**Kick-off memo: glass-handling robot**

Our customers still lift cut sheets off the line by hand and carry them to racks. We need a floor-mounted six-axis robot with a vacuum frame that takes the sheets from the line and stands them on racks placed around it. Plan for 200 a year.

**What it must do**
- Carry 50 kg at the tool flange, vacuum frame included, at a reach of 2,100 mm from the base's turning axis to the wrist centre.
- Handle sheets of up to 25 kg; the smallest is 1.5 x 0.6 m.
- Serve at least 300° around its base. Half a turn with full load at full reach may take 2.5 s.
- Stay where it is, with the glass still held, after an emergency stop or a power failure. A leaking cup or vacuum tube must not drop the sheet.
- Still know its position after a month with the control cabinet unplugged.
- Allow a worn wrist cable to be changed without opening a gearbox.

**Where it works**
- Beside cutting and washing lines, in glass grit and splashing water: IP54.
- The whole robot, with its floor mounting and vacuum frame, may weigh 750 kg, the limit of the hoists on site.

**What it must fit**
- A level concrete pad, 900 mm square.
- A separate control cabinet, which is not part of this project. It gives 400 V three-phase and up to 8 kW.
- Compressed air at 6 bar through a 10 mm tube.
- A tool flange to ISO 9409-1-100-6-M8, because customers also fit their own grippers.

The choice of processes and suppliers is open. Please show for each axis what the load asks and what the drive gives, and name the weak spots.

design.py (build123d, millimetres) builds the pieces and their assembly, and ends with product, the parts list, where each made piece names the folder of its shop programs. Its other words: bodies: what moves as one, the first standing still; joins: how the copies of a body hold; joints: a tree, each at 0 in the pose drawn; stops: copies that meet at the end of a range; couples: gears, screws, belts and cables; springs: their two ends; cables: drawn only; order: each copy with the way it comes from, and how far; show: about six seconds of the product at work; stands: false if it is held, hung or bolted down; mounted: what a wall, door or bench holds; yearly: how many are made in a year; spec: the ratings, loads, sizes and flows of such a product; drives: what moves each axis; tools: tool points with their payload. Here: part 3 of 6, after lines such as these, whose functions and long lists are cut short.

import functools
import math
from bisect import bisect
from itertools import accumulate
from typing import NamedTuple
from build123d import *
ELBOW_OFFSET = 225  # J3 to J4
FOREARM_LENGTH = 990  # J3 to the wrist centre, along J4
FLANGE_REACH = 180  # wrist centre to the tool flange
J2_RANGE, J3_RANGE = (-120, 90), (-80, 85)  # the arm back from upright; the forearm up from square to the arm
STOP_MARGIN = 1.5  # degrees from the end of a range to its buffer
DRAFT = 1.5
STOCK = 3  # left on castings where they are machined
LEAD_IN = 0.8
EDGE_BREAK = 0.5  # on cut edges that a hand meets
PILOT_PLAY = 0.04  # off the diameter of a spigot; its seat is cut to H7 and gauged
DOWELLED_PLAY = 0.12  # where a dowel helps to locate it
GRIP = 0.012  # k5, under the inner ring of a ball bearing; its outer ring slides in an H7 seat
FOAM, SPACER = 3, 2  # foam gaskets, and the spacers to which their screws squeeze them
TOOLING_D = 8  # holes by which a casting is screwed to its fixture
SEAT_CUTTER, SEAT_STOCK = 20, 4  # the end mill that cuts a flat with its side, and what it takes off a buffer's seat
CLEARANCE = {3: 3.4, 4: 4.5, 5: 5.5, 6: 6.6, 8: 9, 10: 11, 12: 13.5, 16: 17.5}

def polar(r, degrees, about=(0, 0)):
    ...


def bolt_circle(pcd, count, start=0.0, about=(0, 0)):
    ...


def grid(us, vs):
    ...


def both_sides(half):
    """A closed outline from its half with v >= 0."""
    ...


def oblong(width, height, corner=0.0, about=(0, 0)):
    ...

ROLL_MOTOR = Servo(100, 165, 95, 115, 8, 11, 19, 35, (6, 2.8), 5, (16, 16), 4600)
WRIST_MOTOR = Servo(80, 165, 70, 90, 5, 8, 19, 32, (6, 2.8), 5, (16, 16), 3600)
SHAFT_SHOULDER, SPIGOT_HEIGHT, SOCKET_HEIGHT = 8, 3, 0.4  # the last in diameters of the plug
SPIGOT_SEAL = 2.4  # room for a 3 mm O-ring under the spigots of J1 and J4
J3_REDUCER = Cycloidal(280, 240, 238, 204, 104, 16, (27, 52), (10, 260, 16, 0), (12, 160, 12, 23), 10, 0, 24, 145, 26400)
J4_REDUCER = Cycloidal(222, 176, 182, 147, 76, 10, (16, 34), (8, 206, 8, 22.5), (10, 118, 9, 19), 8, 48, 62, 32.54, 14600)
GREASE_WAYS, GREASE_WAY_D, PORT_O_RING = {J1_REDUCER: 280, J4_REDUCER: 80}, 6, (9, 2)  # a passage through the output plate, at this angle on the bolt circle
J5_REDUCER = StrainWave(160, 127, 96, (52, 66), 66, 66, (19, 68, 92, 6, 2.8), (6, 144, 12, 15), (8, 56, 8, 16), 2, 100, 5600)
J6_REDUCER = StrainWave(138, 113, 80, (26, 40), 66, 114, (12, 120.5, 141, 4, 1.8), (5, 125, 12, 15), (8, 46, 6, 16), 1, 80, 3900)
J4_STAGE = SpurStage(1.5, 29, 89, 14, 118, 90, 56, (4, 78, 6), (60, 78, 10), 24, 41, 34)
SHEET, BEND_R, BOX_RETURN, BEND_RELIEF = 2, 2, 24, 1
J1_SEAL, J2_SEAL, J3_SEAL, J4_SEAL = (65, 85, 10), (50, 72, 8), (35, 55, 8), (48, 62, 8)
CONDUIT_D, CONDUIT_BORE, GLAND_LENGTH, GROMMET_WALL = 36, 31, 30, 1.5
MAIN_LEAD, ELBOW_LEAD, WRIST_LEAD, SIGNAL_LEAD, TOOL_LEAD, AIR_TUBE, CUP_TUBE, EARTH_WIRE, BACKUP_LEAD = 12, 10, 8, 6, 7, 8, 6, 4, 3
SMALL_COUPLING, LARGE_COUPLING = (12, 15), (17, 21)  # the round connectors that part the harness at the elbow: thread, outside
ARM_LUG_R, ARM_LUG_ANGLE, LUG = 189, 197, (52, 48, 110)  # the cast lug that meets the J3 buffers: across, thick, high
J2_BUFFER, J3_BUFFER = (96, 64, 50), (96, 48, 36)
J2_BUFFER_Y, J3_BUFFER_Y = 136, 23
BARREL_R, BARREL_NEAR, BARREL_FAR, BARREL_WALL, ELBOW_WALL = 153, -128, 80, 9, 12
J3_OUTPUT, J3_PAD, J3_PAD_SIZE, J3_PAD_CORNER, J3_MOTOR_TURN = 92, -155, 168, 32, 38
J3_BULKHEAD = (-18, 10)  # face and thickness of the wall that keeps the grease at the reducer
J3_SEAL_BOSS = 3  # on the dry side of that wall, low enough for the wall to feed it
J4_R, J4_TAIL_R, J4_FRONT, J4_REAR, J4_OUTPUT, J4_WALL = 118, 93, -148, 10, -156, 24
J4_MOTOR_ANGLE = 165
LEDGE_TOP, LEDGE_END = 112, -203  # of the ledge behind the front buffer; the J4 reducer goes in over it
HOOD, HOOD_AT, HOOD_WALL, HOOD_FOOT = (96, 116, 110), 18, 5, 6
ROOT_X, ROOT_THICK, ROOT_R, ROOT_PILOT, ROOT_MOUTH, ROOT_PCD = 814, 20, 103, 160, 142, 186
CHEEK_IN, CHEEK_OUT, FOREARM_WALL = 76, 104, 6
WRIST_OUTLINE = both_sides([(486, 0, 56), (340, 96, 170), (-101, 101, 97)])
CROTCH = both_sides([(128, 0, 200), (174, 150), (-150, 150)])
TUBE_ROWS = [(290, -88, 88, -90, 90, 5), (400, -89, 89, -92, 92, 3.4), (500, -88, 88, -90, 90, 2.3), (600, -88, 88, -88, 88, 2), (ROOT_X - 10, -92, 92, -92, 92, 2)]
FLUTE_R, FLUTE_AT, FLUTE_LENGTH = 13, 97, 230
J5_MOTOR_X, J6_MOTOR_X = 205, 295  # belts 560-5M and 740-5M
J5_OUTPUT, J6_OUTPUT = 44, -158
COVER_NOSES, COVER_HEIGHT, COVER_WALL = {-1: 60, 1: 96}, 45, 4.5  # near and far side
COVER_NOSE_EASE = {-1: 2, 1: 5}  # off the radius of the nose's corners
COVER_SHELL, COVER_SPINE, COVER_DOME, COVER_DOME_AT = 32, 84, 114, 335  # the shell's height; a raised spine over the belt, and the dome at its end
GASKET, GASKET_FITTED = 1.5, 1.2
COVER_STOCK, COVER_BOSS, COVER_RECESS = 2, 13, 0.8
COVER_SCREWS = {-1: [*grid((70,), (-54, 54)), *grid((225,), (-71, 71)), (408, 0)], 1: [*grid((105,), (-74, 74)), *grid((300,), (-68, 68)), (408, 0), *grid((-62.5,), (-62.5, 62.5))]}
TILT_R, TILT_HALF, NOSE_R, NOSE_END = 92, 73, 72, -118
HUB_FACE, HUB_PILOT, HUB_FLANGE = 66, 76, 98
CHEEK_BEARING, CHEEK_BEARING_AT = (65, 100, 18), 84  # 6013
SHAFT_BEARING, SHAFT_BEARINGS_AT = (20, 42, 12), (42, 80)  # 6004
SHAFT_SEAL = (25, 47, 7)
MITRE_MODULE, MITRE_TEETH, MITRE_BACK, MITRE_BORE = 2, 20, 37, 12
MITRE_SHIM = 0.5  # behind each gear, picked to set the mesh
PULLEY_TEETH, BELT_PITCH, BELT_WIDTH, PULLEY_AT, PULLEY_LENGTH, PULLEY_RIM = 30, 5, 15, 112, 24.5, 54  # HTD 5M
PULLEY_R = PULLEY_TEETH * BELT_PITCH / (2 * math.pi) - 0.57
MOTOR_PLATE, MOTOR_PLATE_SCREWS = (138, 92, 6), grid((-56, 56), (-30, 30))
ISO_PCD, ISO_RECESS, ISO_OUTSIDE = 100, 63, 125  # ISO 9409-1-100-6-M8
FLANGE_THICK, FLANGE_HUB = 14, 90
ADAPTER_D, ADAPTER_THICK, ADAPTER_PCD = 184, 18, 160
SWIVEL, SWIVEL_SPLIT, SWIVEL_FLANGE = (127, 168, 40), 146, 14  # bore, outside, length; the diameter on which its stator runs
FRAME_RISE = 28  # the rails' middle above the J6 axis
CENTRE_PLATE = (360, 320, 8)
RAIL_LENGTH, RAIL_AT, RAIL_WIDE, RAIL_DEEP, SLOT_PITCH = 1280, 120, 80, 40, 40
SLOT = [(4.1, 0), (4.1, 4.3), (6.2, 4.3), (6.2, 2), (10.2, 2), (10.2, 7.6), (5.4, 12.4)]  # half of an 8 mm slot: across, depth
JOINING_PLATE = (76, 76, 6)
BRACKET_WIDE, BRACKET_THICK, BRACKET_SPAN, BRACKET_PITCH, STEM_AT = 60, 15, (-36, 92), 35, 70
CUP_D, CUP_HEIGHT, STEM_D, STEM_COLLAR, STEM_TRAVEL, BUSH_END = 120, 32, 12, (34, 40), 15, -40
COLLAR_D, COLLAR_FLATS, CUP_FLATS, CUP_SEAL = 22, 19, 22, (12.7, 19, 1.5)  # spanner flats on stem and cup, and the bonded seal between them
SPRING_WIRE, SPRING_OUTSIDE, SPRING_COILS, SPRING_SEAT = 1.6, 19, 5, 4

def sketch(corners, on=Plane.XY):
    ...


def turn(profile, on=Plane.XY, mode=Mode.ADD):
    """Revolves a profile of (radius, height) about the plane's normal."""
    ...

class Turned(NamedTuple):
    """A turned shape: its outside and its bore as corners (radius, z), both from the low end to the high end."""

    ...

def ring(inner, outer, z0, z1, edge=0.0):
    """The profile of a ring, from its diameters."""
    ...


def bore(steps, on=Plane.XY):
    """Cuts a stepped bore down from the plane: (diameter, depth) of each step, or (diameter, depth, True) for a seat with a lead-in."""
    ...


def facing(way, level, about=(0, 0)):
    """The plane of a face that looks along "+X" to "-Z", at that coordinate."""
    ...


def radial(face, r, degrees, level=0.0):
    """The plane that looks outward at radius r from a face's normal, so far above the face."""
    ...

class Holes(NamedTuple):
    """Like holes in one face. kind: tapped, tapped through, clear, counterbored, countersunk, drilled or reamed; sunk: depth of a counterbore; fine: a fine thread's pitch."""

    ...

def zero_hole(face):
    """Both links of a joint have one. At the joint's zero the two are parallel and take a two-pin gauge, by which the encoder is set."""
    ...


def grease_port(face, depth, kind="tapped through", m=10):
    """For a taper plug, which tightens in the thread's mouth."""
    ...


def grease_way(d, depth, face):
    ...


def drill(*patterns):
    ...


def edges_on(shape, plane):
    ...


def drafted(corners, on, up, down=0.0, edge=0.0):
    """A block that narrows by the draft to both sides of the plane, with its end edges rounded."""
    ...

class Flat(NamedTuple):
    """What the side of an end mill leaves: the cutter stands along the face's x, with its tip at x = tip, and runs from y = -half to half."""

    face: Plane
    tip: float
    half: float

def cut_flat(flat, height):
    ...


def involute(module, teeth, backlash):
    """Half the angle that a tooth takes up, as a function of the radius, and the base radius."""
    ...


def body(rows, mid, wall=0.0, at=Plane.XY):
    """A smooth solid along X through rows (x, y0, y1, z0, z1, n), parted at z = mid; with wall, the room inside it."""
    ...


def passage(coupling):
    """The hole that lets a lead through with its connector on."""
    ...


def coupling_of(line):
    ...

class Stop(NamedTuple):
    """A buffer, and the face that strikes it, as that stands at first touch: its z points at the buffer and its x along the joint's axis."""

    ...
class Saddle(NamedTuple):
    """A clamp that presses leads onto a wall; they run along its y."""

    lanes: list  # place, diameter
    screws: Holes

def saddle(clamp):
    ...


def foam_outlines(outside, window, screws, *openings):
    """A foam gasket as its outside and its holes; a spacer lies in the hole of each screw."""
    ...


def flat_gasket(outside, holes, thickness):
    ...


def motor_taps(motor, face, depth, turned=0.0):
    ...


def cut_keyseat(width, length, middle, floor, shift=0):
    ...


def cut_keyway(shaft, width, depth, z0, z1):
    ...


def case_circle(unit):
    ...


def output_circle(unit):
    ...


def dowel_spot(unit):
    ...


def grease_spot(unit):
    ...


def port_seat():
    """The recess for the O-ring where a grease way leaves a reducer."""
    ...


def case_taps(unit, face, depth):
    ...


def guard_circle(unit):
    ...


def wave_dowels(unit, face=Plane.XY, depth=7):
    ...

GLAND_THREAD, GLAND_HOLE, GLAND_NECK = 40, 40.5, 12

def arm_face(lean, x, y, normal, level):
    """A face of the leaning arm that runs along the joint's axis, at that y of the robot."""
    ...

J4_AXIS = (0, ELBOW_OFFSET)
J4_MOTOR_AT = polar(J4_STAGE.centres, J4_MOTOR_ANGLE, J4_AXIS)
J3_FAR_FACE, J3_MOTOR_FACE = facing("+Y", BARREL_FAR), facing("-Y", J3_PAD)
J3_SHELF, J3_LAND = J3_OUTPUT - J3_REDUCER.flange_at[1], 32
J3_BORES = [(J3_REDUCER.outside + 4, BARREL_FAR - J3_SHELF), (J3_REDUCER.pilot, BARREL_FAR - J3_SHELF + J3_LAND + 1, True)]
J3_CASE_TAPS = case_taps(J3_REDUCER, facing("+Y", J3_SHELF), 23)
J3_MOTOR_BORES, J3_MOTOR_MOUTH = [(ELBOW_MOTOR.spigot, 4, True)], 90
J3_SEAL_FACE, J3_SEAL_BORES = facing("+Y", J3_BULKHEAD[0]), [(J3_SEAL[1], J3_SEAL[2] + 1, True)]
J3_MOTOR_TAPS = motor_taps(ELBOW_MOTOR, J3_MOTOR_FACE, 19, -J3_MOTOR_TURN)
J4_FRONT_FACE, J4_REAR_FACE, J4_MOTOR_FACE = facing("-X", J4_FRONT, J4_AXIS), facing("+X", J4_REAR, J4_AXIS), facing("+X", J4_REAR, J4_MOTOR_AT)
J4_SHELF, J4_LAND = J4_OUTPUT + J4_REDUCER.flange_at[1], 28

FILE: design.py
J4_BORES = [(J4_REDUCER.outside + 2, J4_SHELF - J4_FRONT), (J4_REDUCER.pilot, J4_SHELF - J4_FRONT + J4_LAND + 1, True)]
J4_CASE_TAPS = case_taps(J4_REDUCER, facing("-X", J4_SHELF, J4_AXIS), 19)
J4_WALL_FACE, J4_SEAL_FLOOR = facing("-X", J4_REAR - J4_WALL, J4_AXIS), J4_STAGE.bearing[2] + 2 + J4_SEAL[2]
J4_REAR_BORES = [(J4_STAGE.bearing[1], J4_STAGE.bearing[2], True), (73, J4_SEAL_FLOOR - J4_SEAL[2]), (J4_SEAL[1], J4_SEAL_FLOOR, True), (J4_SEAL[0] + 4, J4_WALL + 1)]
J4_MOTOR_BORES = [(ROLL_MOTOR.spigot, SPIGOT_HEIGHT + SPIGOT_SEAL, True), (54, J4_WALL + 4)]
J4_MOTOR_TAPS = motor_taps(ROLL_MOTOR, J4_MOTOR_FACE, 16, J4_MOTOR_ANGLE)
REAR_FACING_FROM = BARREL_R + 1
J3_STOPS = [Stop(J3_BUFFER, arm_face(-end - way * STOP_MARGIN, *polar(-way * LUG[1] / 2, ARM_LUG_ANGLE + 90, polar(ARM_LUG_R, ARM_LUG_ANGLE)), ARM_LUG_ANGLE + 90 + 90 * way, J3_BUFFER_Y))
            for end, way in zip(J3_RANGE, (-1, 1))]
LEDGE_TIP, LEDGE_SIDES = J3_BUFFER[1] / 2 + 3, (J3_BUFFER[0] / 2 + 2 - J3_BUFFER_Y, J3_BUFFER[0] / 2 + 2 + J3_BUFFER_Y)
FRONT_LEDGE = J3_STOPS[0].outline((100 - LEDGE_TIP, -SEAT_STOCK), (-LEDGE_TIP, -SEAT_STOCK, 4))
LEDGES = [[*FRONT_LEDGE, (FRONT_LEDGE[1][0], LEDGE_TOP, 6), (FRONT_LEDGE[0][0], LEDGE_TOP)], J3_STOPS[1].outline((LEDGE_TIP - 100, -SEAT_STOCK), (LEDGE_TIP, -SEAT_STOCK, 4), (LEDGE_TIP, 20, 8), (LEDGE_TIP - 135, 66))]
ELBOW_EYE_FLAT = Flat(Plane((J4_FRONT + 40, 0, ELBOW_OFFSET + J4_R - 1), (-1, 0, 0), (0, 0, 1)), -14, 18)
ELBOW_EYE_TAP = Holes("tapped", 10, 18, ELBOW_EYE_FLAT.face, [(0, 0)])  # for an eyebolt
LEDGE_TOOLING = Holes("drilled", TOOLING_D, sum(LEDGE_SIDES), facing("-Y", -LEDGE_SIDES[0]), [(-160, 98), (174, 24)])  # outside the gear case
HOOD_FACE = Plane(J4_REAR_FACE.location * Rot(0, 0, J4_MOTOR_ANGLE - 180))
HOOD_SCREWS = grid((HOOD_AT - 40, HOOD_AT + 40), (-50, 50))
HOOD_TAPS = Holes("tapped", 4, 10, HOOD_FACE, HOOD_SCREWS)
J3_PLUGS = [grease_port(radial(facing("-Y", 0), BARREL_R, angle, 5), 16) for angle in (45, 270)]  # grease out and in
J4_PLUG = grease_port(radial(J4_REAR_FACE, J4_TAIL_R, 90, -40), 16)  # grease in; it leaves by the J4 flange, beyond the reducer
J4_TOOLING = Holes("drilled", TOOLING_D, 60, J4_CASE_TAPS.face, [polar(107.5, angle) for angle in (35, 145, -80, -100)])
ELBOW_ZEROS = [zero_hole(radial(J3_FAR_FACE, BARREL_R - 1, -45, -12)), zero_hole(radial(J4_REAR_FACE, J4_R - 1, 90, J4_FRONT + 12 - J4_REAR))]


@functools.cache
def elbow_skin():
    front, rear = J4_FRONT, J4_REAR + STOCK
    with BuildPart() as skin:
        turn([(0, BARREL_FAR + STOCK), (BARREL_R - 2, BARREL_FAR + STOCK), (BARREL_R, 0), (BARREL_R - 4, BARREL_NEAR, 14), (0, BARREL_NEAR)], facing("+Y", 0))
        add(drafted(oblong(J3_PAD_SIZE, J3_PAD_SIZE, J3_PAD_CORNER), Plane(facing("-Y", BARREL_NEAR + 5).location * Rot(0, 0, -J3_MOTOR_TURN)), BARREL_NEAR + 5 - J3_PAD + STOCK, edge=2))
        turn([(0, front - 3), (J4_R, front + 0.3), (J4_R, -96, 30), (J4_TAIL_R, -52, 40), (J4_TAIL_R, rear - 1, 4), (0, rear + 2)], facing("+X", 0, J4_AXIS))
        add(drafted(oblong(76, 128, 8, (rear + 2.5 - 38, J4_MOTOR_AT[1])), Plane.XZ, 148, edge=6))
        add(drafted([(front + 1, 72, 4), (-2, 72), (-2, 215), (front + 1, 215)], Plane.XZ, 74, 70, edge=3))
        for ledge in LEDGES:
            add(drafted(ledge, Plane.XZ, *LEDGE_SIDES))
    return skin.part


@functools.cache
def j3_room():
    """The J3 gear case, and the dry room between its bulkhead and the motor."""
    inner, pilot, flange = BARREL_R - BARREL_WALL, J3_REDUCER.pilot / 2 - STOCK, J3_BORES[0][0] / 2 - STOCK
    wet, dry, mouth = J3_BULKHEAD[0], J3_BULKHEAD[0] - J3_BULKHEAD[1], J3_MOTOR_MOUTH / 2
    with BuildPart() as room:
        turn([(0, BARREL_FAR + STOCK), (flange, BARREL_FAR + STOCK), (flange, J3_SHELF + STOCK, 3), (pilot, J3_SHELF + STOCK), (pilot, J3_SHELF - J3_LAND), (inner - 4, J3_SHELF - J3_LAND, 6), (inner - 4, wet, 6),
              (22, wet), (22, dry - J3_SEAL_BOSS), (36, dry - J3_SEAL_BOSS), (44, dry), (inner, dry, 6), (inner - 3, BARREL_NEAR + ELBOW_WALL, 8), (60, BARREL_NEAR + ELBOW_WALL, 6), (56, J3_PAD + 14, 6), (mouth, J3_PAD + 14),
              (mouth, J3_PAD - STOCK), (0, J3_PAD - STOCK)], facing("+Y", 0))
    return room.part


@functools.cache
def j4_room():
    """The J4 gear case, with the inside of the neck and of the motor pad."""
    pilot, flange, wall, land, inner = J4_REDUCER.pilot / 2 - STOCK, J4_BORES[0][0] / 2 - STOCK, J4_REAR - J4_WALL, J4_SHELF + J4_LAND, J4_R - 18
    with BuildPart() as room:
        add(drafted([(land + 1, 108), (wall - 4, 108), (wall - 4, 205, 5), (land + 1, 205)], Plane.XZ, 62, 58, edge=4))
        turn([(0, J4_FRONT - 6), (flange, J4_FRONT - 6), (flange, J4_SHELF - STOCK, 3), (pilot, J4_SHELF - STOCK), (pilot, land), (inner, land, 5), (inner, -86, 8), (J4_TAIL_R - 12, -54, 20), (J4_TAIL_R - 12, wall, 4),
              (J4_REAR_BORES[-1][0] / 2 - STOCK, wall), (J4_REAR_BORES[-1][0] / 2 - STOCK, J4_REAR + 6), (0, J4_REAR + 6)], facing("+X", 0, J4_AXIS))
        add(drafted(oblong(36, 104, 6, (wall - 17.5, J4_MOTOR_AT[1])), Plane.XZ, 136, edge=6))
        turn(ring(0, 2 * BARREL_R, -80, 80), facing("+Y", 0), Mode.SUBTRACT)
    return room.part


def make_elbow_housing():
    with BuildPart() as housing:
        add(elbow_skin())
        add([j3_room(), j4_room()], mode=Mode.SUBTRACT)
        turn(ring(0, 2 * BARREL_R + 2, 0, STOCK + 0.5), J3_FAR_FACE, Mode.SUBTRACT)
        split(bisect_by=-J3_MOTOR_FACE)
        split(bisect_by=facing("+X", LEDGE_END))
        cut_flat(ELBOW_EYE_FLAT, J4_R)
        for stop in J3_STOPS:
            cut_flat(stop.flat, J3_BUFFER[0] + 8)
            drill(stop.taps)
        extrude(sketch(oblong(320, 200, 0, (-30, REAR_FACING_FROM - ELBOW_OFFSET + 100)), J4_REAR_FACE), 10, mode=Mode.SUBTRACT)
        for bores, face in ((J3_BORES, J3_FAR_FACE), (J3_SEAL_BORES, J3_SEAL_FACE), (J3_MOTOR_BORES, J3_MOTOR_FACE), (J4_BORES, J4_FRONT_FACE), (J4_REAR_BORES, J4_WALL_FACE), (J4_MOTOR_BORES, J4_MOTOR_FACE)):
            bore(bores, face)
        drill(J3_CASE_TAPS, J3_MOTOR_TAPS, J4_CASE_TAPS, J4_MOTOR_TAPS, ELBOW_EYE_TAP, HOOD_TAPS, *J3_PLUGS, J4_PLUG, *ELBOW_ZEROS, J4_TOOLING, LEDGE_TOOLING)
    return housing.part


HOOD_HOLES = Holes("clear", 4, HOOD_FOOT, facing("+Z", HOOD_FOOT), HOOD_SCREWS)


def hood_wall(angle, offset, z):
    """A place on one of the hood's leaning walls."""
    half = HOOD[1] / 2 if angle % 180 else HOOD[0] / 2
    return Plane(Pos(HOOD_AT, 0) * Rot(0, 0, angle) * Pos(half, offset, -COVER_STOCK) * Rot(0, -DRAFT, 0) * Pos(0, 0, z + COVER_STOCK) * Rot(0, 90, 0))


def hood_outline(inset):
    """A cross: the corners stay free for the screws."""
    x, y, notch = HOOD[0] / 2 - inset, HOOD[1] / 2 - inset, 18
    quarter = [(x, y - notch, 11 - inset), (x - notch, y - notch, 3 + inset), (x - notch, y, 11 - inset)]
    return both_sides([(HOOD_AT + way * u, v, r) for way in (1, -1) for u, v, r in quarter[::way]])


HOOD_FLANGE = oblong(HOOD[0] + 2, HOOD[1] + 2, 18, (HOOD_AT, 0))
HOOD_INLET = hood_wall(0, 0, 72)
HOOD_OUTLETS = {lead: hood_wall(90 * side, 6 * side, z) for lead, side, z in (("J3 power", -1, 86), ("J3 encoder", -1, 60), ("J4 power", 1, 86), ("J4 encoder", 1, 64))}
HOOD_CLAMP_FACE = hood_wall(90, 12, 26)
HOOD_SPOT_FACE = (20, 1.5)  # under the washer of the loom clamp's screw: diameter, depth
HOOD_BORES = [(HOOD_INLET, GLAND_HOLE), (HOOD_CLAMP_FACE, CLEARANCE[6]), *((face, passage(coupling_of(lead))) for lead, face in HOOD_OUTLETS.items())]


@functools.cache
def hood_room():
    with BuildPart() as room:
        add(drafted(hood_outline(HOOD_WALL), Plane.XY.offset(-COVER_STOCK), HOOD[2] + COVER_STOCK - HOOD_WALL, edge=2))
    return room.part


@functools.cache
def hood_skin():
    rim = Plane.XY.offset(-COVER_STOCK)
    with BuildPart() as skin:
        add(drafted(hood_outline(0), rim, HOOD[2] + COVER_STOCK, edge=2 + HOOD_WALL))
        add(drafted(HOOD_FLANGE, rim, HOOD_FOOT + COVER_STOCK))
    return skin.part


def make_junction_hood():
    """Covers the harness where it branches behind J4, and anchors the conduit and the wrist's lines."""
    with BuildPart() as hood:
        add(hood_skin())
        add(hood_room(), mode=Mode.SUBTRACT)
        split(bisect_by=Plane.XY)
        for face, d in HOOD_BORES:
            bore([(d, HOOD_WALL + 1)], face)
        bore([HOOD_SPOT_FACE], HOOD_CLAMP_FACE)
        drill(HOOD_HOLES)
    return hood.part


def hood_gasket_outlines():
    return foam_outlines(sketch([(u, v, 14) for u, v, _ in HOOD_FLANGE]), sketch(hood_outline(5)), HOOD_TAPS)


def make_hood_gasket():
    return flat_gasket(*hood_gasket_outlines(), FOAM)


# The J4 flange: z = 0 is the reducer's output face.
J4_FLANGE_FACE = J4_OUTPUT + FOREARM_LENGTH - ROOT_X
J4_FLANGE_WEB = J4_FLANGE_FACE - 6

J4_FLANGE = Turned([(ROOT_R, -5, -1), (ROOT_R, J4_FLANGE_FACE, -1)],
                   [(J4_REDUCER.carrier / 2, -5, -LEAD_IN), (J4_REDUCER.carrier / 2, 0), (J4_REDUCER.hollow / 2, 0), (J4_REDUCER.hollow / 2, J4_FLANGE_WEB, -LEAD_IN), (ROOT_PILOT / 2, J4_FLANGE_WEB), (ROOT_PILOT / 2, J4_FLANGE_FACE, -LEAD_IN)])
ROOT_BOLTS, ROOT_DOWEL = bolt_circle(ROOT_PCD, 6), [(0, ROOT_PCD / 2)]
J4_FLANGE_HOLES = Holes("clear", J4_REDUCER.output_bolts[0], J4_FLANGE_WEB, facing("+Z", J4_FLANGE_WEB), output_circle(J4_REDUCER))
J4_FLANGE_TAPS = Holes("tapped through", 10, J4_FLANGE_FACE + 5, facing("+Z", J4_FLANGE_FACE), ROOT_BOLTS)
J4_GUARD_TAPS = Holes("tapped", 5, 9, facing("+Z", J4_FLANGE_WEB), guard_circle(J4_REDUCER))
J4_FLANGE_DOWELS = [Holes("reamed", J4_REDUCER.dowel, 9, facing("-Z", 0), dowel_spot(J4_REDUCER)), Holes("reamed", 6, 8, facing("+Z", J4_FLANGE_FACE), ROOT_DOWEL)]
J4_DRAIN_MOUTH = facing("-Z", 0, grease_spot(J4_REDUCER)[0])
J4_DRAIN_PLUG = grease_port(radial(Plane.XY, ROOT_R, GREASE_WAYS[J4_REDUCER], J4_FLANGE_WEB / 2), 10, "tapped")
J4_DRAIN = [grease_way(GREASE_WAY_D - 1, ROOT_R - J4_REDUCER.output_bolts[1] / 2, J4_DRAIN_PLUG.face), grease_way(GREASE_WAY_D, 9.5, J4_DRAIN_MOUTH)]
J4_FLANGE_ZERO = zero_hole(radial(Plane.XY, ROOT_R, 270, J4_FLANGE_WEB / 2))


def make_j4_flange():
    with BuildPart() as flange:
        turn(J4_FLANGE.profile)
        bore(port_seat(), J4_DRAIN_MOUTH)
        drill(J4_FLANGE_HOLES, J4_FLANGE_TAPS, J4_GUARD_TAPS, *J4_FLANGE_DOWELS, *J4_DRAIN, J4_DRAIN_PLUG, J4_FLANGE_ZERO)
    return flange.part


# ================================================================ forearm
ROOT_FACE = facing("+X", ROOT_X)
ROOT_SPIGOT = [(ROOT_R + 1, ROOT_X), ((ROOT_PILOT - DOWELLED_PLAY) / 2, ROOT_X), ((ROOT_PILOT - DOWELLED_PLAY) / 2, ROOT_X + 5, -1.6)]
ROOT_HOLES = Holes("clear", 10, ROOT_THICK, facing("-X", ROOT_X - ROOT_THICK), ROOT_BOLTS)
ROOT_DOWEL_HOLE = Holes("reamed", 6, 9, ROOT_FACE, [(u, -v) for u, v in ROOT_DOWEL])
SIDES = {side: facing("+Y" if side > 0 else "-Y", side * CHEEK_OUT) for side in (-1, 1)}
MOTOR_X = {-1: J6_MOTOR_X, 1: J5_MOTOR_X}
J5_SHELF = J5_OUTPUT + J5_REDUCER.flange_at[0]
CHEEK_BORES = {-1: [(CHEEK_BEARING[1], CHEEK_OUT - CHEEK_IN + 1, True)], 1: [(J5_REDUCER.outside + 2, CHEEK_OUT - J5_SHELF), (J5_REDUCER.pilot, CHEEK_OUT - CHEEK_IN + 1, True)]}
J5_CASE_TAPS = case_taps(J5_REDUCER, facing("+Y", J5_SHELF), 13)
PLATE_SCREW_TAPS = {side: Holes("tapped through", 6, 12, SIDES[side], [(MOTOR_X[side] + u, v) for u, v in MOTOR_PLATE_SCREWS]) for side in SIDES}
COVER_TAPS = {side: Holes("tapped", 4, 8.5, SIDES[side], COVER_SCREWS[side]) for side in SIDES}
MOTOR_WINDOW = [(46, -44, 6), (46, 44, 6), (24, 44, 4), (24, 67, 6), (-24, 67, 6), (-24, 44, 4), (-46, 44, 6), (-46, -44, 6)]
TOOL_LINE_HOLES = [Holes("drilled", d, 36, facing("+Z", z), [(350, y)]) for d, y, z in ((AIR_TUBE + 2 * GROMMET_WALL, 36, 92), (passage(SMALL_COUPLING), 56, 90))]  # air and signals to the tool
CHEEK_POCKET = both_sides([(126, 87, 14), (-90, 90, 87)])
MOTOR_BAY = both_sides([(450, 0, 60), (335, 86, 150), (164, 88, 10), (137.5, 0, 200)])
FOREARM_TOOLING = {side: Holes("reamed", TOOLING_D, 12 + STOCK, SIDES[side].offset(STOCK), [*grid((MOTOR_X[-side],), (-36, 36)), *grid((MOTOR_X[-side] + 35 * side,), (-30, 30))]) for side in SIDES}  # behind the motor windows
LOOM_CLAMP_HOLE = Holes("clear", 6, 12, SIDES[1], [(392, 0)])
FOREARM_ZERO = zero_hole(facing("+Z", 98, (0, -92)))


def flute(angle):
    """Room for a flange screw and its key. It runs out along the tube and lies open toward the nearer side, for the draft."""
    out = math.copysign(40, math.cos(math.radians(angle)))
    sections = []
    for x, at in ((ROOT_X - ROOT_THICK, FLUTE_AT), (ROOT_X - ROOT_THICK - 70, FLUTE_AT), (ROOT_X - ROOT_THICK - FLUTE_LENGTH, FLUTE_AT + 6)):
        y, z = polar(at, angle)
        lip = y - math.copysign(FLUTE_R, out)
        sections.append(sketch([(lip, z - FLUTE_R, FLUTE_R - 1), (lip, z + FLUTE_R, FLUTE_R - 1), (y + out, z + FLUTE_R + 2), (y + out, z - FLUTE_R - 2)], facing("+X", x)))
    return Solid.make_loft([s.outer_wire() for s in sections], ruled=True)


@functools.cache
def forearm_skin():
    with BuildPart() as skin:
        add(body(TUBE_ROWS, 0, at=Plane.XZ))
        add([flute(60 * k) for k in range(6)], mode=Mode.SUBTRACT)
        add(drafted(WRIST_OUTLINE, Plane.XZ, CHEEK_OUT + STOCK, CHEEK_OUT + STOCK, edge=8))
        turn([(0, ROOT_X - ROOT_THICK), (ROOT_R, ROOT_X - ROOT_THICK, 1.5), (ROOT_R, ROOT_X + 3.5), (0, ROOT_X + 6.5)], facing("+X", 0))
    return skin.part


@functools.cache
def fork_room():
    with BuildPart() as room:
        extrude(sketch(CROTCH, Plane.XZ), CHEEK_IN, both=True)
        fillet([e for side in SIDES for e in edges_on(room.part, Plane.XZ.offset(side * CHEEK_IN)) if e.center().X > 100], 14)
        for side in SIDES:
            turn(ring(0, CHEEK_BORES[side][-1][0] - 2 * STOCK, CHEEK_IN - CHEEK_OUT - 1, STOCK), SIDES[side])
        with BuildPart():
            add(drafted(CHEEK_POCKET, Plane.XZ.offset(CHEEK_IN - 1), 15, edge=5))
            turn([(0, CHEEK_IN - 2), (58, CHEEK_IN - 2), (60, CHEEK_IN + 15), (0, CHEEK_IN + 15)], Plane.XZ, Mode.SUBTRACT)
    return room.part


@functools.cache
def forearm_room():
    """The tube, the motor bay and its two windows."""
    with BuildPart() as room:
        extrude(sketch(MOTOR_BAY, Plane.XZ), CHEEK_OUT - 12, both=True)
        fillet([e for side in SIDES for e in edges_on(room.part, Plane.XZ.offset(side * (CHEEK_OUT - 12)))], 5)
        turn([(0, 330), (88 - FOREARM_WALL, 330), (88 - FOREARM_WALL, 590), (78, ROOT_X - 90), (78, ROOT_X - ROOT_THICK, 5), (ROOT_MOUTH / 2, ROOT_X - ROOT_THICK), (ROOT_MOUTH / 2, ROOT_X + 8), (0, ROOT_X + 8)], facing("+X", 0))
        for side in SIDES:
            extrude(sketch([(MOTOR_X[side] + u, v, r) for u, v, r in MOTOR_WINDOW], Plane.XZ), CHEEK_OUT + STOCK, dir=(0, side, 0))
        extrude(sketch(oblong(36, 80, 8, (J5_MOTOR_X - 47, 0)), Plane.XZ.offset(12 - CHEEK_OUT)), 8)
    return room.part


def make_forearm():
    with BuildPart() as forearm:
        add(forearm_skin())
        add([fork_room(), forearm_room()], mode=Mode.SUBTRACT)
        for face in SIDES.values():
            split(bisect_by=-face)
        for side in SIDES:
            bore(CHEEK_BORES[side], SIDES[side])
        turn([*ROOT_SPIGOT, (0, ROOT_X + 5), (0, ROOT_X + 9), (ROOT_R + 1, ROOT_X + 9)], facing("+X", 0), Mode.SUBTRACT)
        drill(ROOT_HOLES, ROOT_DOWEL_HOLE, J5_CASE_TAPS, *PLATE_SCREW_TAPS.values(), *COVER_TAPS.values(), *TOOL_LINE_HOLES, *FOREARM_TOOLING.values(), LOOM_CLAMP_HOLE, FOREARM_ZERO)
    return forearm.part


def cover_outline(side, inset=0.0):
    nose = COVER_NOSES[side]
    low = min(nose - 6, 88) if side < 0 else nose
    return both_sides([(463 - 1.9 * inset, 0, 46 - inset), (332 - 0.3 * inset, 83 - inset, 150 - inset), (215, 85 - inset, 300 - inset), (inset - nose, low - 0.9 * inset, low - COVER_NOSE_EASE[side] - inset)])


def cover_holes(side):
    return Holes("counterbored", 4, COVER_HEIGHT, facing("+Z", COVER_HEIGHT), COVER_SCREWS[side], 28)


def cover_bosses(side):
    """A boss under each screw, run out to the wall."""
    return [sketch(oblong(40, COVER_BOSS, COVER_BOSS / 2 - 0.5, (20 - COVER_BOSS / 2, 0)), Plane(Pos(x, y) * Rot(0, 0, math.copysign(135 if x < 0 else 90, y) if y else 0))) for x, y in COVER_SCREWS[side]]


def cover_body(side, inset):
    """A low shell, with a spine over the belt that ends in a dome."""
    rim, spine, dome, top = Plane.XY.offset(-COVER_STOCK), COVER_SPINE - 2 * inset, COVER_DOME / 2 - inset, COVER_HEIGHT - inset
    with BuildPart() as shell:
        add(drafted(cover_outline(side, inset), rim, COVER_SHELL + COVER_STOCK - inset, edge=22 - inset))
        add(drafted(oblong(COVER_DOME_AT + spine, spine, spine / 2 - 2, (COVER_DOME_AT / 2, 0)), rim, top + COVER_STOCK, edge=14 - inset))
        turn([(0, -COVER_STOCK), (dome, -COVER_STOCK), (dome - 1.5, top, 20 - inset), (0, top)], facing("+Z", 0, (COVER_DOME_AT, 0)))
    return shell.part


@functools.cache
def cover_skin(side):
    with BuildPart() as skin:
        add(cover_body(side, 0))
        turn([(0, COVER_HEIGHT - COVER_RECESS), (21, COVER_HEIGHT - COVER_RECESS), (22, COVER_HEIGHT), (0, COVER_HEIGHT)], facing("+Z", 0, (COVER_DOME_AT, 0)), Mode.SUBTRACT)
    return skin.part


TOOL_LINE_CLAMP = Saddle([(-5, AIR_TUBE), (5, TOOL_LEAD)], Holes("clear", 5, 12, facing("+Z", 12), [(-17, 0), (17, 0)]))
TOOL_LINE_TAPS = Holes("tapped through", 5, 9, Plane(Pos(60, 0, COVER_HEIGHT) * Rot(0, 0, 90)), TOOL_LINE_CLAMP.screws.spots)  # in the far cover


@functools.cache
def cover_room(side):
    with BuildPart() as room:
        add(cover_body(side, COVER_WALL))
        turn([(0, -COVER_RECESS), (23, -COVER_RECESS), (27, 1), (0, 1)], facing("+Z", COVER_HEIGHT - COVER_WALL, (COVER_DOME_AT, 0)), Mode.SUBTRACT)
        if side > 0:
            add(drafted(oblong(48, 14, 6), TOOL_LINE_TAPS.face, 0, TOOL_LINE_TAPS.depth), mode=Mode.SUBTRACT)
        for boss in cover_bosses(side):
            extrude(Pos(0, 0, -STOCK) * boss, COVER_HEIGHT + STOCK, taper=-1, mode=Mode.SUBTRACT)
    return room.part


def wrist_cover(side):
    with BuildPart() as cover:
        add(cover_skin(side))
        add(cover_room(side), mode=Mode.SUBTRACT)
        split(bisect_by=Plane.XY)
        drill(cover_holes(side), *[TOOL_LINE_TAPS] * (side > 0))
    return cover.part


def gasket_outlines(side):
    """The outside, and the screw holes with the window."""
    with BuildSketch() as window:
        add(sketch(cover_outline(side, 7)))
        add(cover_bosses(side), mode=Mode.SUBTRACT)
    return sketch(cover_outline(side)), [*(Pos(*spot) * Face(Wire.make_circle(CLEARANCE[4] / 2)) for spot in COVER_SCREWS[side]), window.face()]


def make_j6_gasket():
    return flat_gasket(*gasket_outlines(-1), GASKET)


def make_j5_gasket():
    return flat_gasket(*gasket_outlines(1), GASKET)


def make_tool_line_clamp():
    return saddle(TOOL_LINE_CLAMP)


def make_j6_belt_cover():
    return wrist_cover(-1)


def make_j5_belt_cover():
    return wrist_cover(1)


# ================================================================ belt drives and tilt housing
MOTOR_PLATE_OUTLINE = oblong(*MOTOR_PLATE[:2], 8)
MOTOR_PLATE_SLOTS = [oblong(12.6, 6.6, 3.3, spot) for spot in MOTOR_PLATE_SCREWS]
MOTOR_PLATE_TAPS = Holes("tapped through", WRIST_MOTOR.screw, MOTOR_PLATE[2], facing("+Z", MOTOR_PLATE[2]), bolt_circle(WRIST_MOTOR.pcd, 4, 45))
MOTOR_PLATE_BORE = WRIST_MOTOR.spigot + 0.3


@functools.cache
def make_motor_plate():
    with BuildPart() as plate:
        with BuildSketch():
            add(sketch(MOTOR_PLATE_OUTLINE))
            add([sketch(slot) for slot in MOTOR_PLATE_SLOTS], mode=Mode.SUBTRACT)
            Circle(MOTOR_PLATE_BORE / 2, mode=Mode.SUBTRACT)
        extrude(amount=MOTOR_PLATE[2])
        drill(MOTOR_PLATE_TAPS)
    return plate.part


PULLEY_TEETH_AT = 7
GROOVE_DEPTH, GROOVE_R, GROOVE_FLARE, TOOTH_TIP_R = 2.16, 1.56, 6, 0.48  # ISO 13050, H5M
PULLEY = Turned([(15, 0, -0.5), (15, PULLEY_TEETH_AT - 2), (PULLEY_RIM / 2, PULLEY_TEETH_AT - 2), (PULLEY_RIM / 2, PULLEY_TEETH_AT), (PULLEY_R, PULLEY_TEETH_AT), (PULLEY_R, PULLEY_LENGTH)],
                [(WRIST_MOTOR.shaft / 2, 0, -0.5), (WRIST_MOTOR.shaft / 2, PULLEY_LENGTH, -0.5)])


def pulley_groove():
    """A round root, flared flanks and rounded tips."""
    flare, floor, land = math.radians(GROOVE_FLARE), PULLEY_R - GROOVE_DEPTH, polar(PULLEY_R, 0.97 * 180 / PULLEY_TEETH)
    root = GROOVE_R * math.tan(math.pi / 4 - flare / 2)
    mouth = root + GROOVE_DEPTH * math.tan(flare)
    return sketch(both_sides([(PULLEY_R + 1, land[1]), land, (math.sqrt(PULLEY_R ** 2 - mouth ** 2), mouth, TOOTH_TIP_R), (floor, root, GROOVE_R)]))


@functools.cache
def make_pulley():
    with BuildPart() as pulley:
        turn(PULLEY.profile)
        with BuildSketch(Plane.XY.offset(PULLEY_TEETH_AT)):
            with PolarLocations(0, PULLEY_TEETH):
                add(pulley_groove())
        extrude(amount=PULLEY_LENGTH, mode=Mode.SUBTRACT)
        cut_keyway(WRIST_MOTOR.shaft, *WRIST_MOTOR.key, 0, PULLEY_LENGTH)
    return pulley.part


@functools.cache
def make_pulley_washer():
    """Holds the pulley on its shaft and is its outer flange."""
    with BuildPart() as washer:
        turn(ring(CLEARANCE[5], PULLEY_RIM, 0, SHEET))
    return washer.part


def make_belt(centres):
    # Its teeth are left off
    with BuildPart() as belt:
        with BuildSketch():
            with Locations((centres / 2, 0)):
                SlotCenterToCenter(centres, 2 * PULLEY_R + 3.6)
                SlotCenterToCenter(centres, 2 * PULLEY_R + 0.04, mode=Mode.SUBTRACT)
        extrude(amount=BELT_WIDTH)
    return belt.part


TILT_WALL, J5_RECESS = 12, 4
J5_FLOOR = facing("+Y", J5_OUTPUT + J5_RECESS)
J5_OUTPUT_BORES = [(J5_REDUCER.output, J5_RECESS, True)]
J5_OUTPUT_HOLES = Holes("clear", 8, TILT_WALL - 1, facing("-Y", J5_OUTPUT - TILT_WALL + 1), output_circle(J5_REDUCER))
J5_SPOT_FACE = 17  # for a hardened washer under each head
J5_DOWEL_HOLES = wave_dowels(J5_REDUCER, facing("+Y", J5_OUTPUT))
HUB_SIDE = facing("-Y", -TILT_HALF)
HUB_BORES = [(HUB_FLANGE + 4, TILT_HALF - HUB_FACE), (HUB_PILOT, TILT_HALF - 49, True)]
HUB_SCREWS = bolt_circle(88, 6, 30)
HUB_TAPS = Holes("tapped", 5, 10, facing("-Y", -HUB_FACE), HUB_SCREWS)
NOSE_FACE = facing("-X", NOSE_END)
NOSE_BORES = [(J6_REDUCER.pilot, 28, True)]
J6_CASE_TAPS = case_taps(J6_REDUCER, NOSE_FACE, 13)
WRIST_PLUGS = [grease_port(radial(facing("-Y", 0), TILT_R, angle, 9), 10) for angle in (90, 270)]
TILT_TOOLING_R, TILT_TOOLING_ANGLE = 70, 60
TILT_TOOLING = Holes("reamed", TOOLING_D, TILT_HALF + J5_OUTPUT + J5_RECESS, HUB_SIDE, bolt_circle(2 * TILT_TOOLING_R, 2, TILT_TOOLING_ANGLE))
TILT_ZEROS = [zero_hole(radial(HUB_SIDE, TILT_R - 1, 90, -12)), zero_hole(radial(NOSE_FACE, NOSE_R, 90, -10))]


@functools.cache
def tilt_skin():
    well = J5_REDUCER.pilot / 2 + 4
    with BuildPart() as skin:
        turn([(0, -TILT_HALF), (TILT_R - 2, -TILT_HALF, 6), (TILT_R, 0), (TILT_R - 2, TILT_HALF, 6), (0, TILT_HALF)], facing("+Y", 0))
        turn([(0, 20), (NOSE_R - 1, 20), (NOSE_R, 2 - NOSE_END), (0, 4 - NOSE_END)], facing("-X", 0))
        add(drafted(both_sides([(TILT_R - 10, TILT_R - 10, TILT_R - 11), (-well, TILT_R - 10, well - 1)]), facing("+Y", TILT_HALF), 0, TILT_HALF - J5_FLOOR.origin.Y, edge=4), mode=Mode.SUBTRACT)
    return skin.part


@functools.cache
def tilt_room():
    pilot = J6_REDUCER.pilot / 2 - STOCK
    with BuildPart() as room:
        turn([(0, -TILT_HALF), (HUB_PILOT / 2 - STOCK, -TILT_HALF), (HUB_PILOT / 2 - STOCK, -50), (TILT_R - 8, -50, 8), (TILT_R - 8, J5_OUTPUT - TILT_WALL, 8), (0, J5_OUTPUT - TILT_WALL)], facing("+Y", 0))
        turn([(0, 50), (31, 50), (31, 66), (pilot, 88), (pilot, 5 - NOSE_END), (0, 5 - NOSE_END)], facing("-X", 0))
        for angle in (TILT_TOOLING_ANGLE, TILT_TOOLING_ANGLE + 180):
            extrude(sketch(oblong(30, 18, 8, (TILT_TOOLING_R + 6, 0)), Plane(HUB_SIDE.location * Rot(0, 0, angle))), -TILT_TOOLING.depth, mode=Mode.SUBTRACT)
    return room.part


def make_tilt_housing():
    with BuildPart() as housing:
        add(tilt_skin())
        add(tilt_room(), mode=Mode.SUBTRACT)
        split(bisect_by=-NOSE_FACE)
        for bores, face in ((J5_OUTPUT_BORES, J5_FLOOR), (HUB_BORES, HUB_SIDE), (NOSE_BORES, NOSE_FACE)):
            bore(bores, face)
        for seat in J5_OUTPUT_HOLES.seats:
            turn(ring(0, J5_SPOT_FACE, 0, 2), Plane(seat), Mode.SUBTRACT)
        drill(J5_OUTPUT_HOLES, J5_DOWEL_HOLES, HUB_TAPS, J6_CASE_TAPS, *WRIST_PLUGS, *TILT_ZEROS, TILT_TOOLING)
    return housing.part


# The hub and the cross shaft: z counts from the wrist centre toward the near side.
HUB_END, HUB_START = 108, SHAFT_BEARINGS_AT[0] - 4
HUB_JOURNAL, HUB_SEAT, SHAFT_JOURNAL = CHEEK_BEARING[0] + GRIP, SHAFT_BEARING[1], SHAFT_BEARING[0] + GRIP
HUB_O_RING, HUB_GROOVE, SHAFT_SEAL_AT = (HUB_PILOT - 3, 2), (HUB_FACE - 5.2, HUB_FACE - 2.5), HUB_END - SHAFT_SEAL[2] - 1
HUB_CLIP = (62, CHEEK_BEARING_AT + CHEEK_BEARING[2], 2.65)  # groove: diameter, start, width
BORE_CLIP = (44.5, SHAFT_BEARINGS_AT[1] + SHAFT_BEARING[2], 1.85)
HUB = Turned([(27, HUB_START, -1), (27, HUB_FACE - 8), ((HUB_PILOT - PILOT_PLAY) / 2, HUB_FACE - 8, -LEAD_IN), ((HUB_PILOT - PILOT_PLAY) / 2, HUB_FACE), (HUB_FLANGE / 2, HUB_FACE, -0.5), (HUB_FLANGE / 2, HUB_FACE + 8, -0.5),
              (36, HUB_FACE + 8), (36, CHEEK_BEARING_AT), (HUB_JOURNAL / 2, CHEEK_BEARING_AT), (HUB_JOURNAL / 2, HUB_END, -LEAD_IN)],
             [(18, HUB_START), (18, SHAFT_BEARINGS_AT[0]), (HUB_SEAT / 2, SHAFT_BEARINGS_AT[0]), (HUB_SEAT / 2, SHAFT_SEAL_AT, -LEAD_IN), (SHAFT_SEAL[1] / 2, SHAFT_SEAL_AT), (SHAFT_SEAL[1] / 2, HUB_END, -LEAD_IN)])
HUB_HOLES = Holes("clear", 5, 8, facing("+Z", HUB_FACE + 8), HUB_SCREWS)


def make_wrist_hub():
    with BuildPart() as hub:
        turn(HUB.profile)
        turn(ring(HUB_CLIP[0], HUB_FLANGE, HUB_CLIP[1], sum(HUB_CLIP[1:])), mode=Mode.SUBTRACT)
        turn(ring(30, BORE_CLIP[0], BORE_CLIP[1], sum(BORE_CLIP[1:])), mode=Mode.SUBTRACT)
        turn(ring(HUB_O_RING[0], HUB_PILOT + 1, *HUB_GROOVE), mode=Mode.SUBTRACT)
        drill(HUB_HOLES)
    return hub.part


# The end screw clamps the pulley, the seal's hardened sleeve and the outer bearing against the shaft's collar.
SHAFT_END, SHAFT_SEATS = PULLEY_AT + PULLEY_LENGTH - 0.5, (MITRE_BACK + MITRE_SHIM, PULLEY_AT - 1)
CROSS_SHAFT = Turned([(MITRE_BORE / 2 - 0.01, 17, -0.5), (MITRE_BORE / 2 - 0.01, SHAFT_SEATS[0]), (SHAFT_JOURNAL / 2, SHAFT_SEATS[0], -0.5), (SHAFT_JOURNAL / 2, SHAFT_BEARINGS_AT[0] + SHAFT_BEARING[2]), (12.5, SHAFT_BEARINGS_AT[0] + SHAFT_BEARING[2]),
                      (12.5, SHAFT_BEARINGS_AT[1]), (SHAFT_JOURNAL / 2, SHAFT_BEARINGS_AT[1]), (SHAFT_JOURNAL / 2, SHAFT_SEATS[1]), (WRIST_MOTOR.shaft / 2 - 0.01, PULLEY_AT), (WRIST_MOTOR.shaft / 2 - 0.01, SHAFT_END, -0.5)], [])
SHAFT_KEYS = [(4, 14, 27, MITRE_BORE / 2 - 2.5), (6, 16, PULLEY_AT + 11, WRIST_MOTOR.shaft / 2 - 3.5)]  # DIN 6885: width, length, middle, floor of the keyseat
SHAFT_TAP = Holes("tapped", 5, 12, facing("+Z", SHAFT_END), [(0, 0)])


def make_cross_shaft():
    with BuildPart() as shaft:
        turn(CROSS_SHAFT.profile)
        for key in SHAFT_KEYS:
            cut_keyseat(*key)
        drill(SHAFT_TAP)
    return shaft.part


MITRE_SET_SCREW = Holes("tapped through", 4, 10, facing("-X", -16, (0, MITRE_BACK - 5.5)), [(0, 0)])


@functools.cache
def make_mitre_gear():
    """The apex of its pitch cone is the origin; a tooth and the keyway lie toward +x."""
    m, r, lean = MITRE_MODULE, MITRE_MODULE * MITRE_TEETH / 2, math.sqrt(0.5)
    half, _ = involute(m, MITRE_TEETH / lean, 0.2 * m)
    on_back_cone = lambda h, scale=1.0: (scale * (r + h * lean), scale * (r - h * lean))
    toe = 0.7
    with BuildPart() as gear:
        turn([(MITRE_BORE / 2, on_back_cone(-3, toe)[1]), on_back_cone(-3, toe), on_back_cone(m, toe), on_back_cone(m), on_back_cone(-5.6), (16, 25), (16, MITRE_BACK, -0.5), (MITRE_BORE / 2, MITRE_BACK)])
        flank = [(h, 180 / MITRE_TEETH - half(r / lean + h) / lean) for h in (-1.25 * m, -0.4 * m, 0.3 * m, 1.2 * m)]
        gap = [(h, side * a) for side in (1, -1) for h, a in flank[::side]]
        ends = [Wire.make_polygon([(on_back_cone(h, s)[0], s * r * math.radians(a) * (1 + h * lean / r), on_back_cone(h, s)[1]) for h, a in gap]) for s in (toe - 0.05, 1.05)]
        with PolarLocations(0, MITRE_TEETH, 180 / MITRE_TEETH):
            add(Solid.make_loft(ends, ruled=True), mode=Mode.SUBTRACT)
        cut_keyway(MITRE_BORE, *J6_REDUCER.shaft[3:], 10, MITRE_BACK)
        drill(MITRE_SET_SCREW._replace(depth=9.7))
    return gear.part


# ================================================================ tool flange and vacuum frame (z toward the glass, y up)
J6_FACE = -FLANGE_REACH - J6_OUTPUT
ISO_BOLTS, ISO_DOWEL = bolt_circle(ISO_PCD, 6, 30), [(ISO_PCD / 2, 0)]
TOOL_FLANGE = Turned([(FLANGE_HUB / 2, J6_FACE - 5, -1), (FLANGE_HUB / 2, -FLANGE_THICK), (ISO_OUTSIDE / 2, -FLANGE_THICK, -1), (ISO_OUTSIDE / 2, 0, -1)],
                     [(J6_REDUCER.output / 2, J6_FACE - 5, -LEAD_IN), (J6_REDUCER.output / 2, J6_FACE), (11, J6_FACE), (11, -6), (ISO_RECESS / 2, -6), (ISO_RECESS / 2, 0, -LEAD_IN)])
TOOL_FLANGE_HOLES = Holes("counterbored", 8, -6 - J6_FACE, facing("+Z", -6), output_circle(J6_REDUCER), 8.5)
J6_DOWEL_HOLE = wave_dowels(J6_REDUCER, facing("+Z", -6), -6 - J6_FACE)
ISO_TAPS = Holes("tapped through", 8, FLANGE_THICK, Plane.XY, ISO_BOLTS)
ISO_DOWEL_HOLE = Holes("reamed", 8, 10, Plane.XY, ISO_DOWEL)


def make_tool_flange():
    with BuildPart() as flange:
        turn(TOOL_FLANGE.profile)
        drill(TOOL_FLANGE_HOLES, J6_DOWEL_HOLE, ISO_TAPS, ISO_DOWEL_HOLE)
    return flange.part


ADAPTER_WEB = 9
ADAPTER = Turned([((ISO_RECESS - PILOT_PLAY) / 2, -5, -LEAD_IN), ((ISO_RECESS - PILOT_PLAY) / 2, 0), (ADAPTER_D / 2, 0, -1.5), (ADAPTER_D / 2, ADAPTER_THICK, -0.5)],
                 [(24, -5, -0.5), (24, ADAPTER_WEB), (66, ADAPTER_WEB), (66, ADAPTER_THICK, -0.5)])
ADAPTER_DOWELS = bolt_circle(ADAPTER_PCD, 2)
ADAPTER_BOLTS = [polar(ADAPTER_PCD / 2, a) for a in range(-30, 211, 30) if a % 180]  # all between the rails, where a key reaches them
ADAPTER_HOLES = Holes("clear", 8, ADAPTER_WEB, facing("+Z", ADAPTER_WEB), ISO_BOLTS)
ADAPTER_TAPS = Holes("tapped through", 8, ADAPTER_THICK, facing("+Z", ADAPTER_THICK), ADAPTER_BOLTS)
ADAPTER_DOWEL_HOLES = [Holes("reamed", 8, ADAPTER_WEB, facing("+Z", ADAPTER_WEB), ISO_DOWEL), Holes("reamed", 8, 10, facing("+Z", ADAPTER_THICK), ADAPTER_DOWELS)]
SWIVEL_SINKS = Holes("countersunk", 5, ADAPTER_THICK, facing("+Z", ADAPTER_THICK), bolt_circle(150, 4, 45))
ADAPTER_ZERO = zero_hole(radial(Plane.XY, ADAPTER_D / 2, 270, ADAPTER_THICK / 2))


def make_tool_adapter():
    with BuildPart() as adapter:
        turn(ADAPTER.profile)
        drill(ADAPTER_HOLES, ADAPTER_TAPS, *ADAPTER_DOWEL_HOLES, SWIVEL_SINKS, ADAPTER_ZERO)
    return adapter.part


# The swivel takes air and signals across J6. Its rotor sits round the flange, screwed to the adapter; a fork on the wrist holds its stator by a pin
SWIVEL_TAPS = Holes("tapped", 5, 9, Plane.XY, SWIVEL_SINKS.spots)
SWIVEL_PIN, SWIVEL_PIN_AT, SWIVEL_RACE = 8, 79, (154, -24, -18)
SWIVEL_INLETS = [(facing("-X", -SWIVEL[1] / 2 - 6, (y, 8 - SWIVEL[2])), d) for y, d in ((6, AIR_TUBE), (-6, TOOL_LEAD))]
SWIVEL_OUTLETS = [(radial(Plane.XY, SWIVEL[1] / 2, angle, -SWIVEL_FLANGE / 2), d) for angle, d in ((260, AIR_TUBE), (280, TOOL_LEAD))]


def make_swivel_rotor():
    inside, outside, length = SWIVEL
    with BuildPart() as rotor:
        turn([(inside / 2, -length, -LEAD_IN), (SWIVEL_SPLIT / 2, -length), (SWIVEL_SPLIT / 2, -SWIVEL_FLANGE), (outside / 2, -SWIVEL_FLANGE), (outside / 2, 0, -0.5), (inside / 2, 0)])
        turn(ring(SWIVEL_SPLIT, *SWIVEL_RACE))
        for face, d in SWIVEL_OUTLETS:
            bore([(d, 12)], face)
        drill(SWIVEL_TAPS)
    return rotor.part


def make_swivel_stator():
    _, outside, length = SWIVEL
    with BuildPart() as stator:
        turn(ring(SWIVEL_SPLIT + 0.1, outside, -length, -SWIVEL_FLANGE - 0.1, 0.5))
        turn(ring(0, SWIVEL_RACE[0] + 0.1, SWIVEL_RACE[1] - 0.05, SWIVEL_RACE[2] + 0.05), mode=Mode.SUBTRACT)
        extrude(sketch(oblong(12, 28, 2, (-outside / 2, 0)), Plane.XY.offset(-length)), 16)
        turn(ring(0, SWIVEL_PIN, -length - 10, 1 - length, 0.5), facing("+Z", 0, (-SWIVEL_PIN_AT, 0)))
        for face, d in SWIVEL_INLETS:
            bore([(d, 12)], face)
    return stator.part


FORK_HOLES = Holes("clear", 5, SHEET, facing("+Z", SHEET), case_circle(J6_REDUCER)[::J6_REDUCER.case_bolts[2] - 1])
FORK_OUTLINE = both_sides([(SWIVEL_PIN_AT - 5, SWIVEL_PIN / 2 + 0.05, 2), (SWIVEL_PIN_AT + 7, SWIVEL_PIN / 2 + 0.05, -1), (SWIVEL_PIN_AT + 7, 11, 2), (66, 23, 4), (52.5, 23, 1), (57.5, 9, 50)])


def make_swivel_fork():
    """It lies under two of the J6 reducer's screws."""
    with BuildPart() as fork:
        extrude(sketch(FORK_OUTLINE), SHEET)
        drill(FORK_HOLES)
    return fork.part


RAIL_SLOTS = [FRAME_RISE + rail * RAIL_AT + slot * SLOT_PITCH / 2 for rail in (1, -1) for slot in (1, -1)]
CENTRE_OUTLINE = oblong(*CENTRE_PLATE[:2], 5, (0, FRAME_RISE))
CENTRE_FRONT, CENTRE_BACK = facing("+Z", CENTRE_PLATE[2]), Plane((0, 0, 0), (-1, 0, 0), (0, 0, -1))
CENTRE_SINKS = Holes("countersunk", 8, CENTRE_PLATE[2], CENTRE_FRONT, ADAPTER_BOLTS)
CENTRE_DOWEL_HOLES = Holes("reamed", 8, CENTRE_PLATE[2], CENTRE_FRONT, ADAPTER_DOWELS)
CENTRE_RAIL_HOLES = Holes("clear", 8, CENTRE_PLATE[2], CENTRE_BACK, grid((-160, 160), RAIL_SLOTS))
VALVE_TOP, VALVE_SCREWS = -98, [(-55, -115), (55, -115)]
VALVE_TAPS = Holes("tapped through", 6, CENTRE_PLATE[2], CENTRE_BACK, VALVE_SCREWS)
DISTRIBUTOR, DISTRIBUTOR_X, DISTRIBUTOR_SCREWS = (32, 64, 20), 150, [(-11, 26), (11, 26)]
DISTRIBUTOR_TAPS = Holes("tapped through", 4, CENTRE_PLATE[2], CENTRE_BACK, [(side * DISTRIBUTOR_X + u, FRAME_RISE + v) for side in (-1, 1) for u, v in DISTRIBUTOR_SCREWS])
SPARE_TAPS = Holes("tapped through", 8, CENTRE_PLATE[2], CENTRE_FRONT, grid((-105, 105), (-30, 15, 60)))


def make_centre_plate():
    with BuildPart() as plate:
        extrude(sketch(CENTRE_OUTLINE), CENTRE_PLATE[2])
        chamfer([edge for face in (CENTRE_FRONT, CENTRE_BACK) for edge in edges_on(plate.part, face)], EDGE_BREAK)
        drill(CENTRE_SINKS, CENTRE_DOWEL_HOLES, CENTRE_RAIL_HOLES, VALVE_TAPS, DISTRIBUTOR_TAPS, SPARE_TAPS)
    return plate.part


def rail_section():
    """The 40 x 80 profile, slot 8, as its outline and its hollows."""
    wide, deep, half = RAIL_WIDE / 2, RAIL_DEEP / 2, SLOT_PITCH / 2
    slot = [*((-u, d) for u, d in SLOT), *reversed(SLOT)]
    low = [(-wide + 2, -deep), *((at + u, d - deep) for at in (-half, half) for u, d in slot), (wide - 2, -deep), (wide, 2 - deep), *((wide - d, u) for u, d in slot), (wide, deep - 2)]
    cores = [bolt_circle(6.8, 12, 0, (at, 0)) for at in (-half, half)]
    corners = [[(a * (wide - u), b * (deep - v)) for u, v in ((1.8, 1.8), (8.2, 1.8), (8.2, 8.2), (1.8, 8.2))] for a in (-1, 1) for b in (-1, 1)]
    middle = [(a * u, b * v) for a, b, way in ((1, 1, 1), (-1, 1, -1), (-1, -1, 1), (1, -1, -1)) for u, v in [(14, 5.6), (8.2, 11.6), (8.2, 18.2)][::way]]
    return [*low, *((-u, -v) for u, v in low)], [*cores, *corners, middle]


def profile_bar(length):
    outline, hollows = rail_section()
    with BuildPart() as bar:
        with BuildSketch(Plane.YZ):
            add(sketch(outline))
            add([sketch(hollow) for hollow in hollows], mode=Mode.SUBTRACT)
        extrude(amount=length / 2, both=True)
    return bar.part


END_BAR_LENGTH, END_BAR_X = 2 * RAIL_AT - RAIL_WIDE, (RAIL_LENGTH - RAIL_WIDE) / 2


@functools.cache
def make_rail():
    return profile_bar(RAIL_LENGTH)


@functools.cache
def make_end_bar():
    return profile_bar(END_BAR_LENGTH)


SLOT_NUT_TAP = Holes("tapped through", 8, 6, facing("+Z", -SLOT[1][1]), [(0, 0)])


@functools.cache
def make_slot_nut():
    """z = 0 is the face of the profile; the slot runs along x."""
    with BuildPart() as nut:
        extrude(sketch([(side * u, -d) for side in (1, -1) for u, d in [(8.5, SLOT[1][1]), (8.5, 7.4), (5.6, SLOT[1][1] + 6)][::side]], Plane.YZ), 10, both=True)
        drill(SLOT_NUT_TAP)
    return nut.part


JOINING_OUTLINE = oblong(*JOINING_PLATE[:2], 5)
JOINING_HOLES = Holes("clear", 8, JOINING_PLATE[2], facing("+Z", JOINING_PLATE[2]), grid((-SLOT_PITCH / 2, SLOT_PITCH / 2), (-SLOT_PITCH / 2, SLOT_PITCH / 2)))


@functools.cache
def make_joining_plate():
    with BuildPart() as plate:
        extrude(sketch(JOINING_OUTLINE), JOINING_PLATE[2])
        drill(JOINING_HOLES)
    return plate.part


BRACKET_OUTLINE = [(side * BRACKET_WIDE / 2, y, r) for side in (1, -1) for y, r in [(BRACKET_SPAN[0], 2), (BRACKET_SPAN[1], 10)][::side]]
BRACKET_HOLES = Holes("counterbored", 8, BRACKET_THICK, facing("+Z", BRACKET_THICK), grid((-BRACKET_PITCH / 2, BRACKET_PITCH / 2), (-SLOT_PITCH / 2, SLOT_PITCH / 2)), 9)
BUSH_THREAD = (20, 1.5)
BRACKET_EYE = Holes("drilled", BUSH_THREAD[0] + 0.2, BRACKET_THICK, facing("+Z", BRACKET_THICK), [(0, STEM_AT)])


@functools.cache
def make_cup_bracket():
    with BuildPart() as bracket:
        extrude(sketch(BRACKET_OUTLINE), BRACKET_THICK)
        drill(BRACKET_HOLES, BRACKET_EYE)
    return bracket.part


# Bush, stem, spring and cup: z = 0 is the bracket's front face.
SLEEVE_R, BUSH_NOSE, BUSH_THREAD_END = 7.5, 12, -12
BUSH = Turned([(BUSH_THREAD[0] / 2, BUSH_END, -1.2), (BUSH_THREAD[0] / 2, 0), (13, 0), (13, SPRING_SEAT, -0.5), (SLEEVE_R, SPRING_SEAT), (SLEEVE_R, BUSH_NOSE, -0.5)], [(STEM_D / 2, BUSH_END, -0.4), (STEM_D / 2, BUSH_NOSE, -0.4)])
STEM_END, STEM_TIP, STEM_BORE, STEM_R = BUSH_END - 16, STEM_COLLAR[1] + 14, 4.2, STEM_D / 2 - 0.025

STEM = Turned([(5, STEM_END, -1), (5, BUSH_END), (STEM_R, BUSH_END), (STEM_R, BUSH_NOSE + STEM_TRAVEL), (SLEEVE_R, BUSH_NOSE + STEM_TRAVEL), (SLEEVE_R, STEM_COLLAR[0]), (COLLAR_D / 2, STEM_COLLAR[0]), (COLLAR_D / 2, STEM_COLLAR[1], -0.5), (6, STEM_COLLAR[1]), (6, STEM_TIP, -1)],
              [(STEM_BORE / 2, STEM_END), (STEM_BORE / 2, STEM_TIP)])
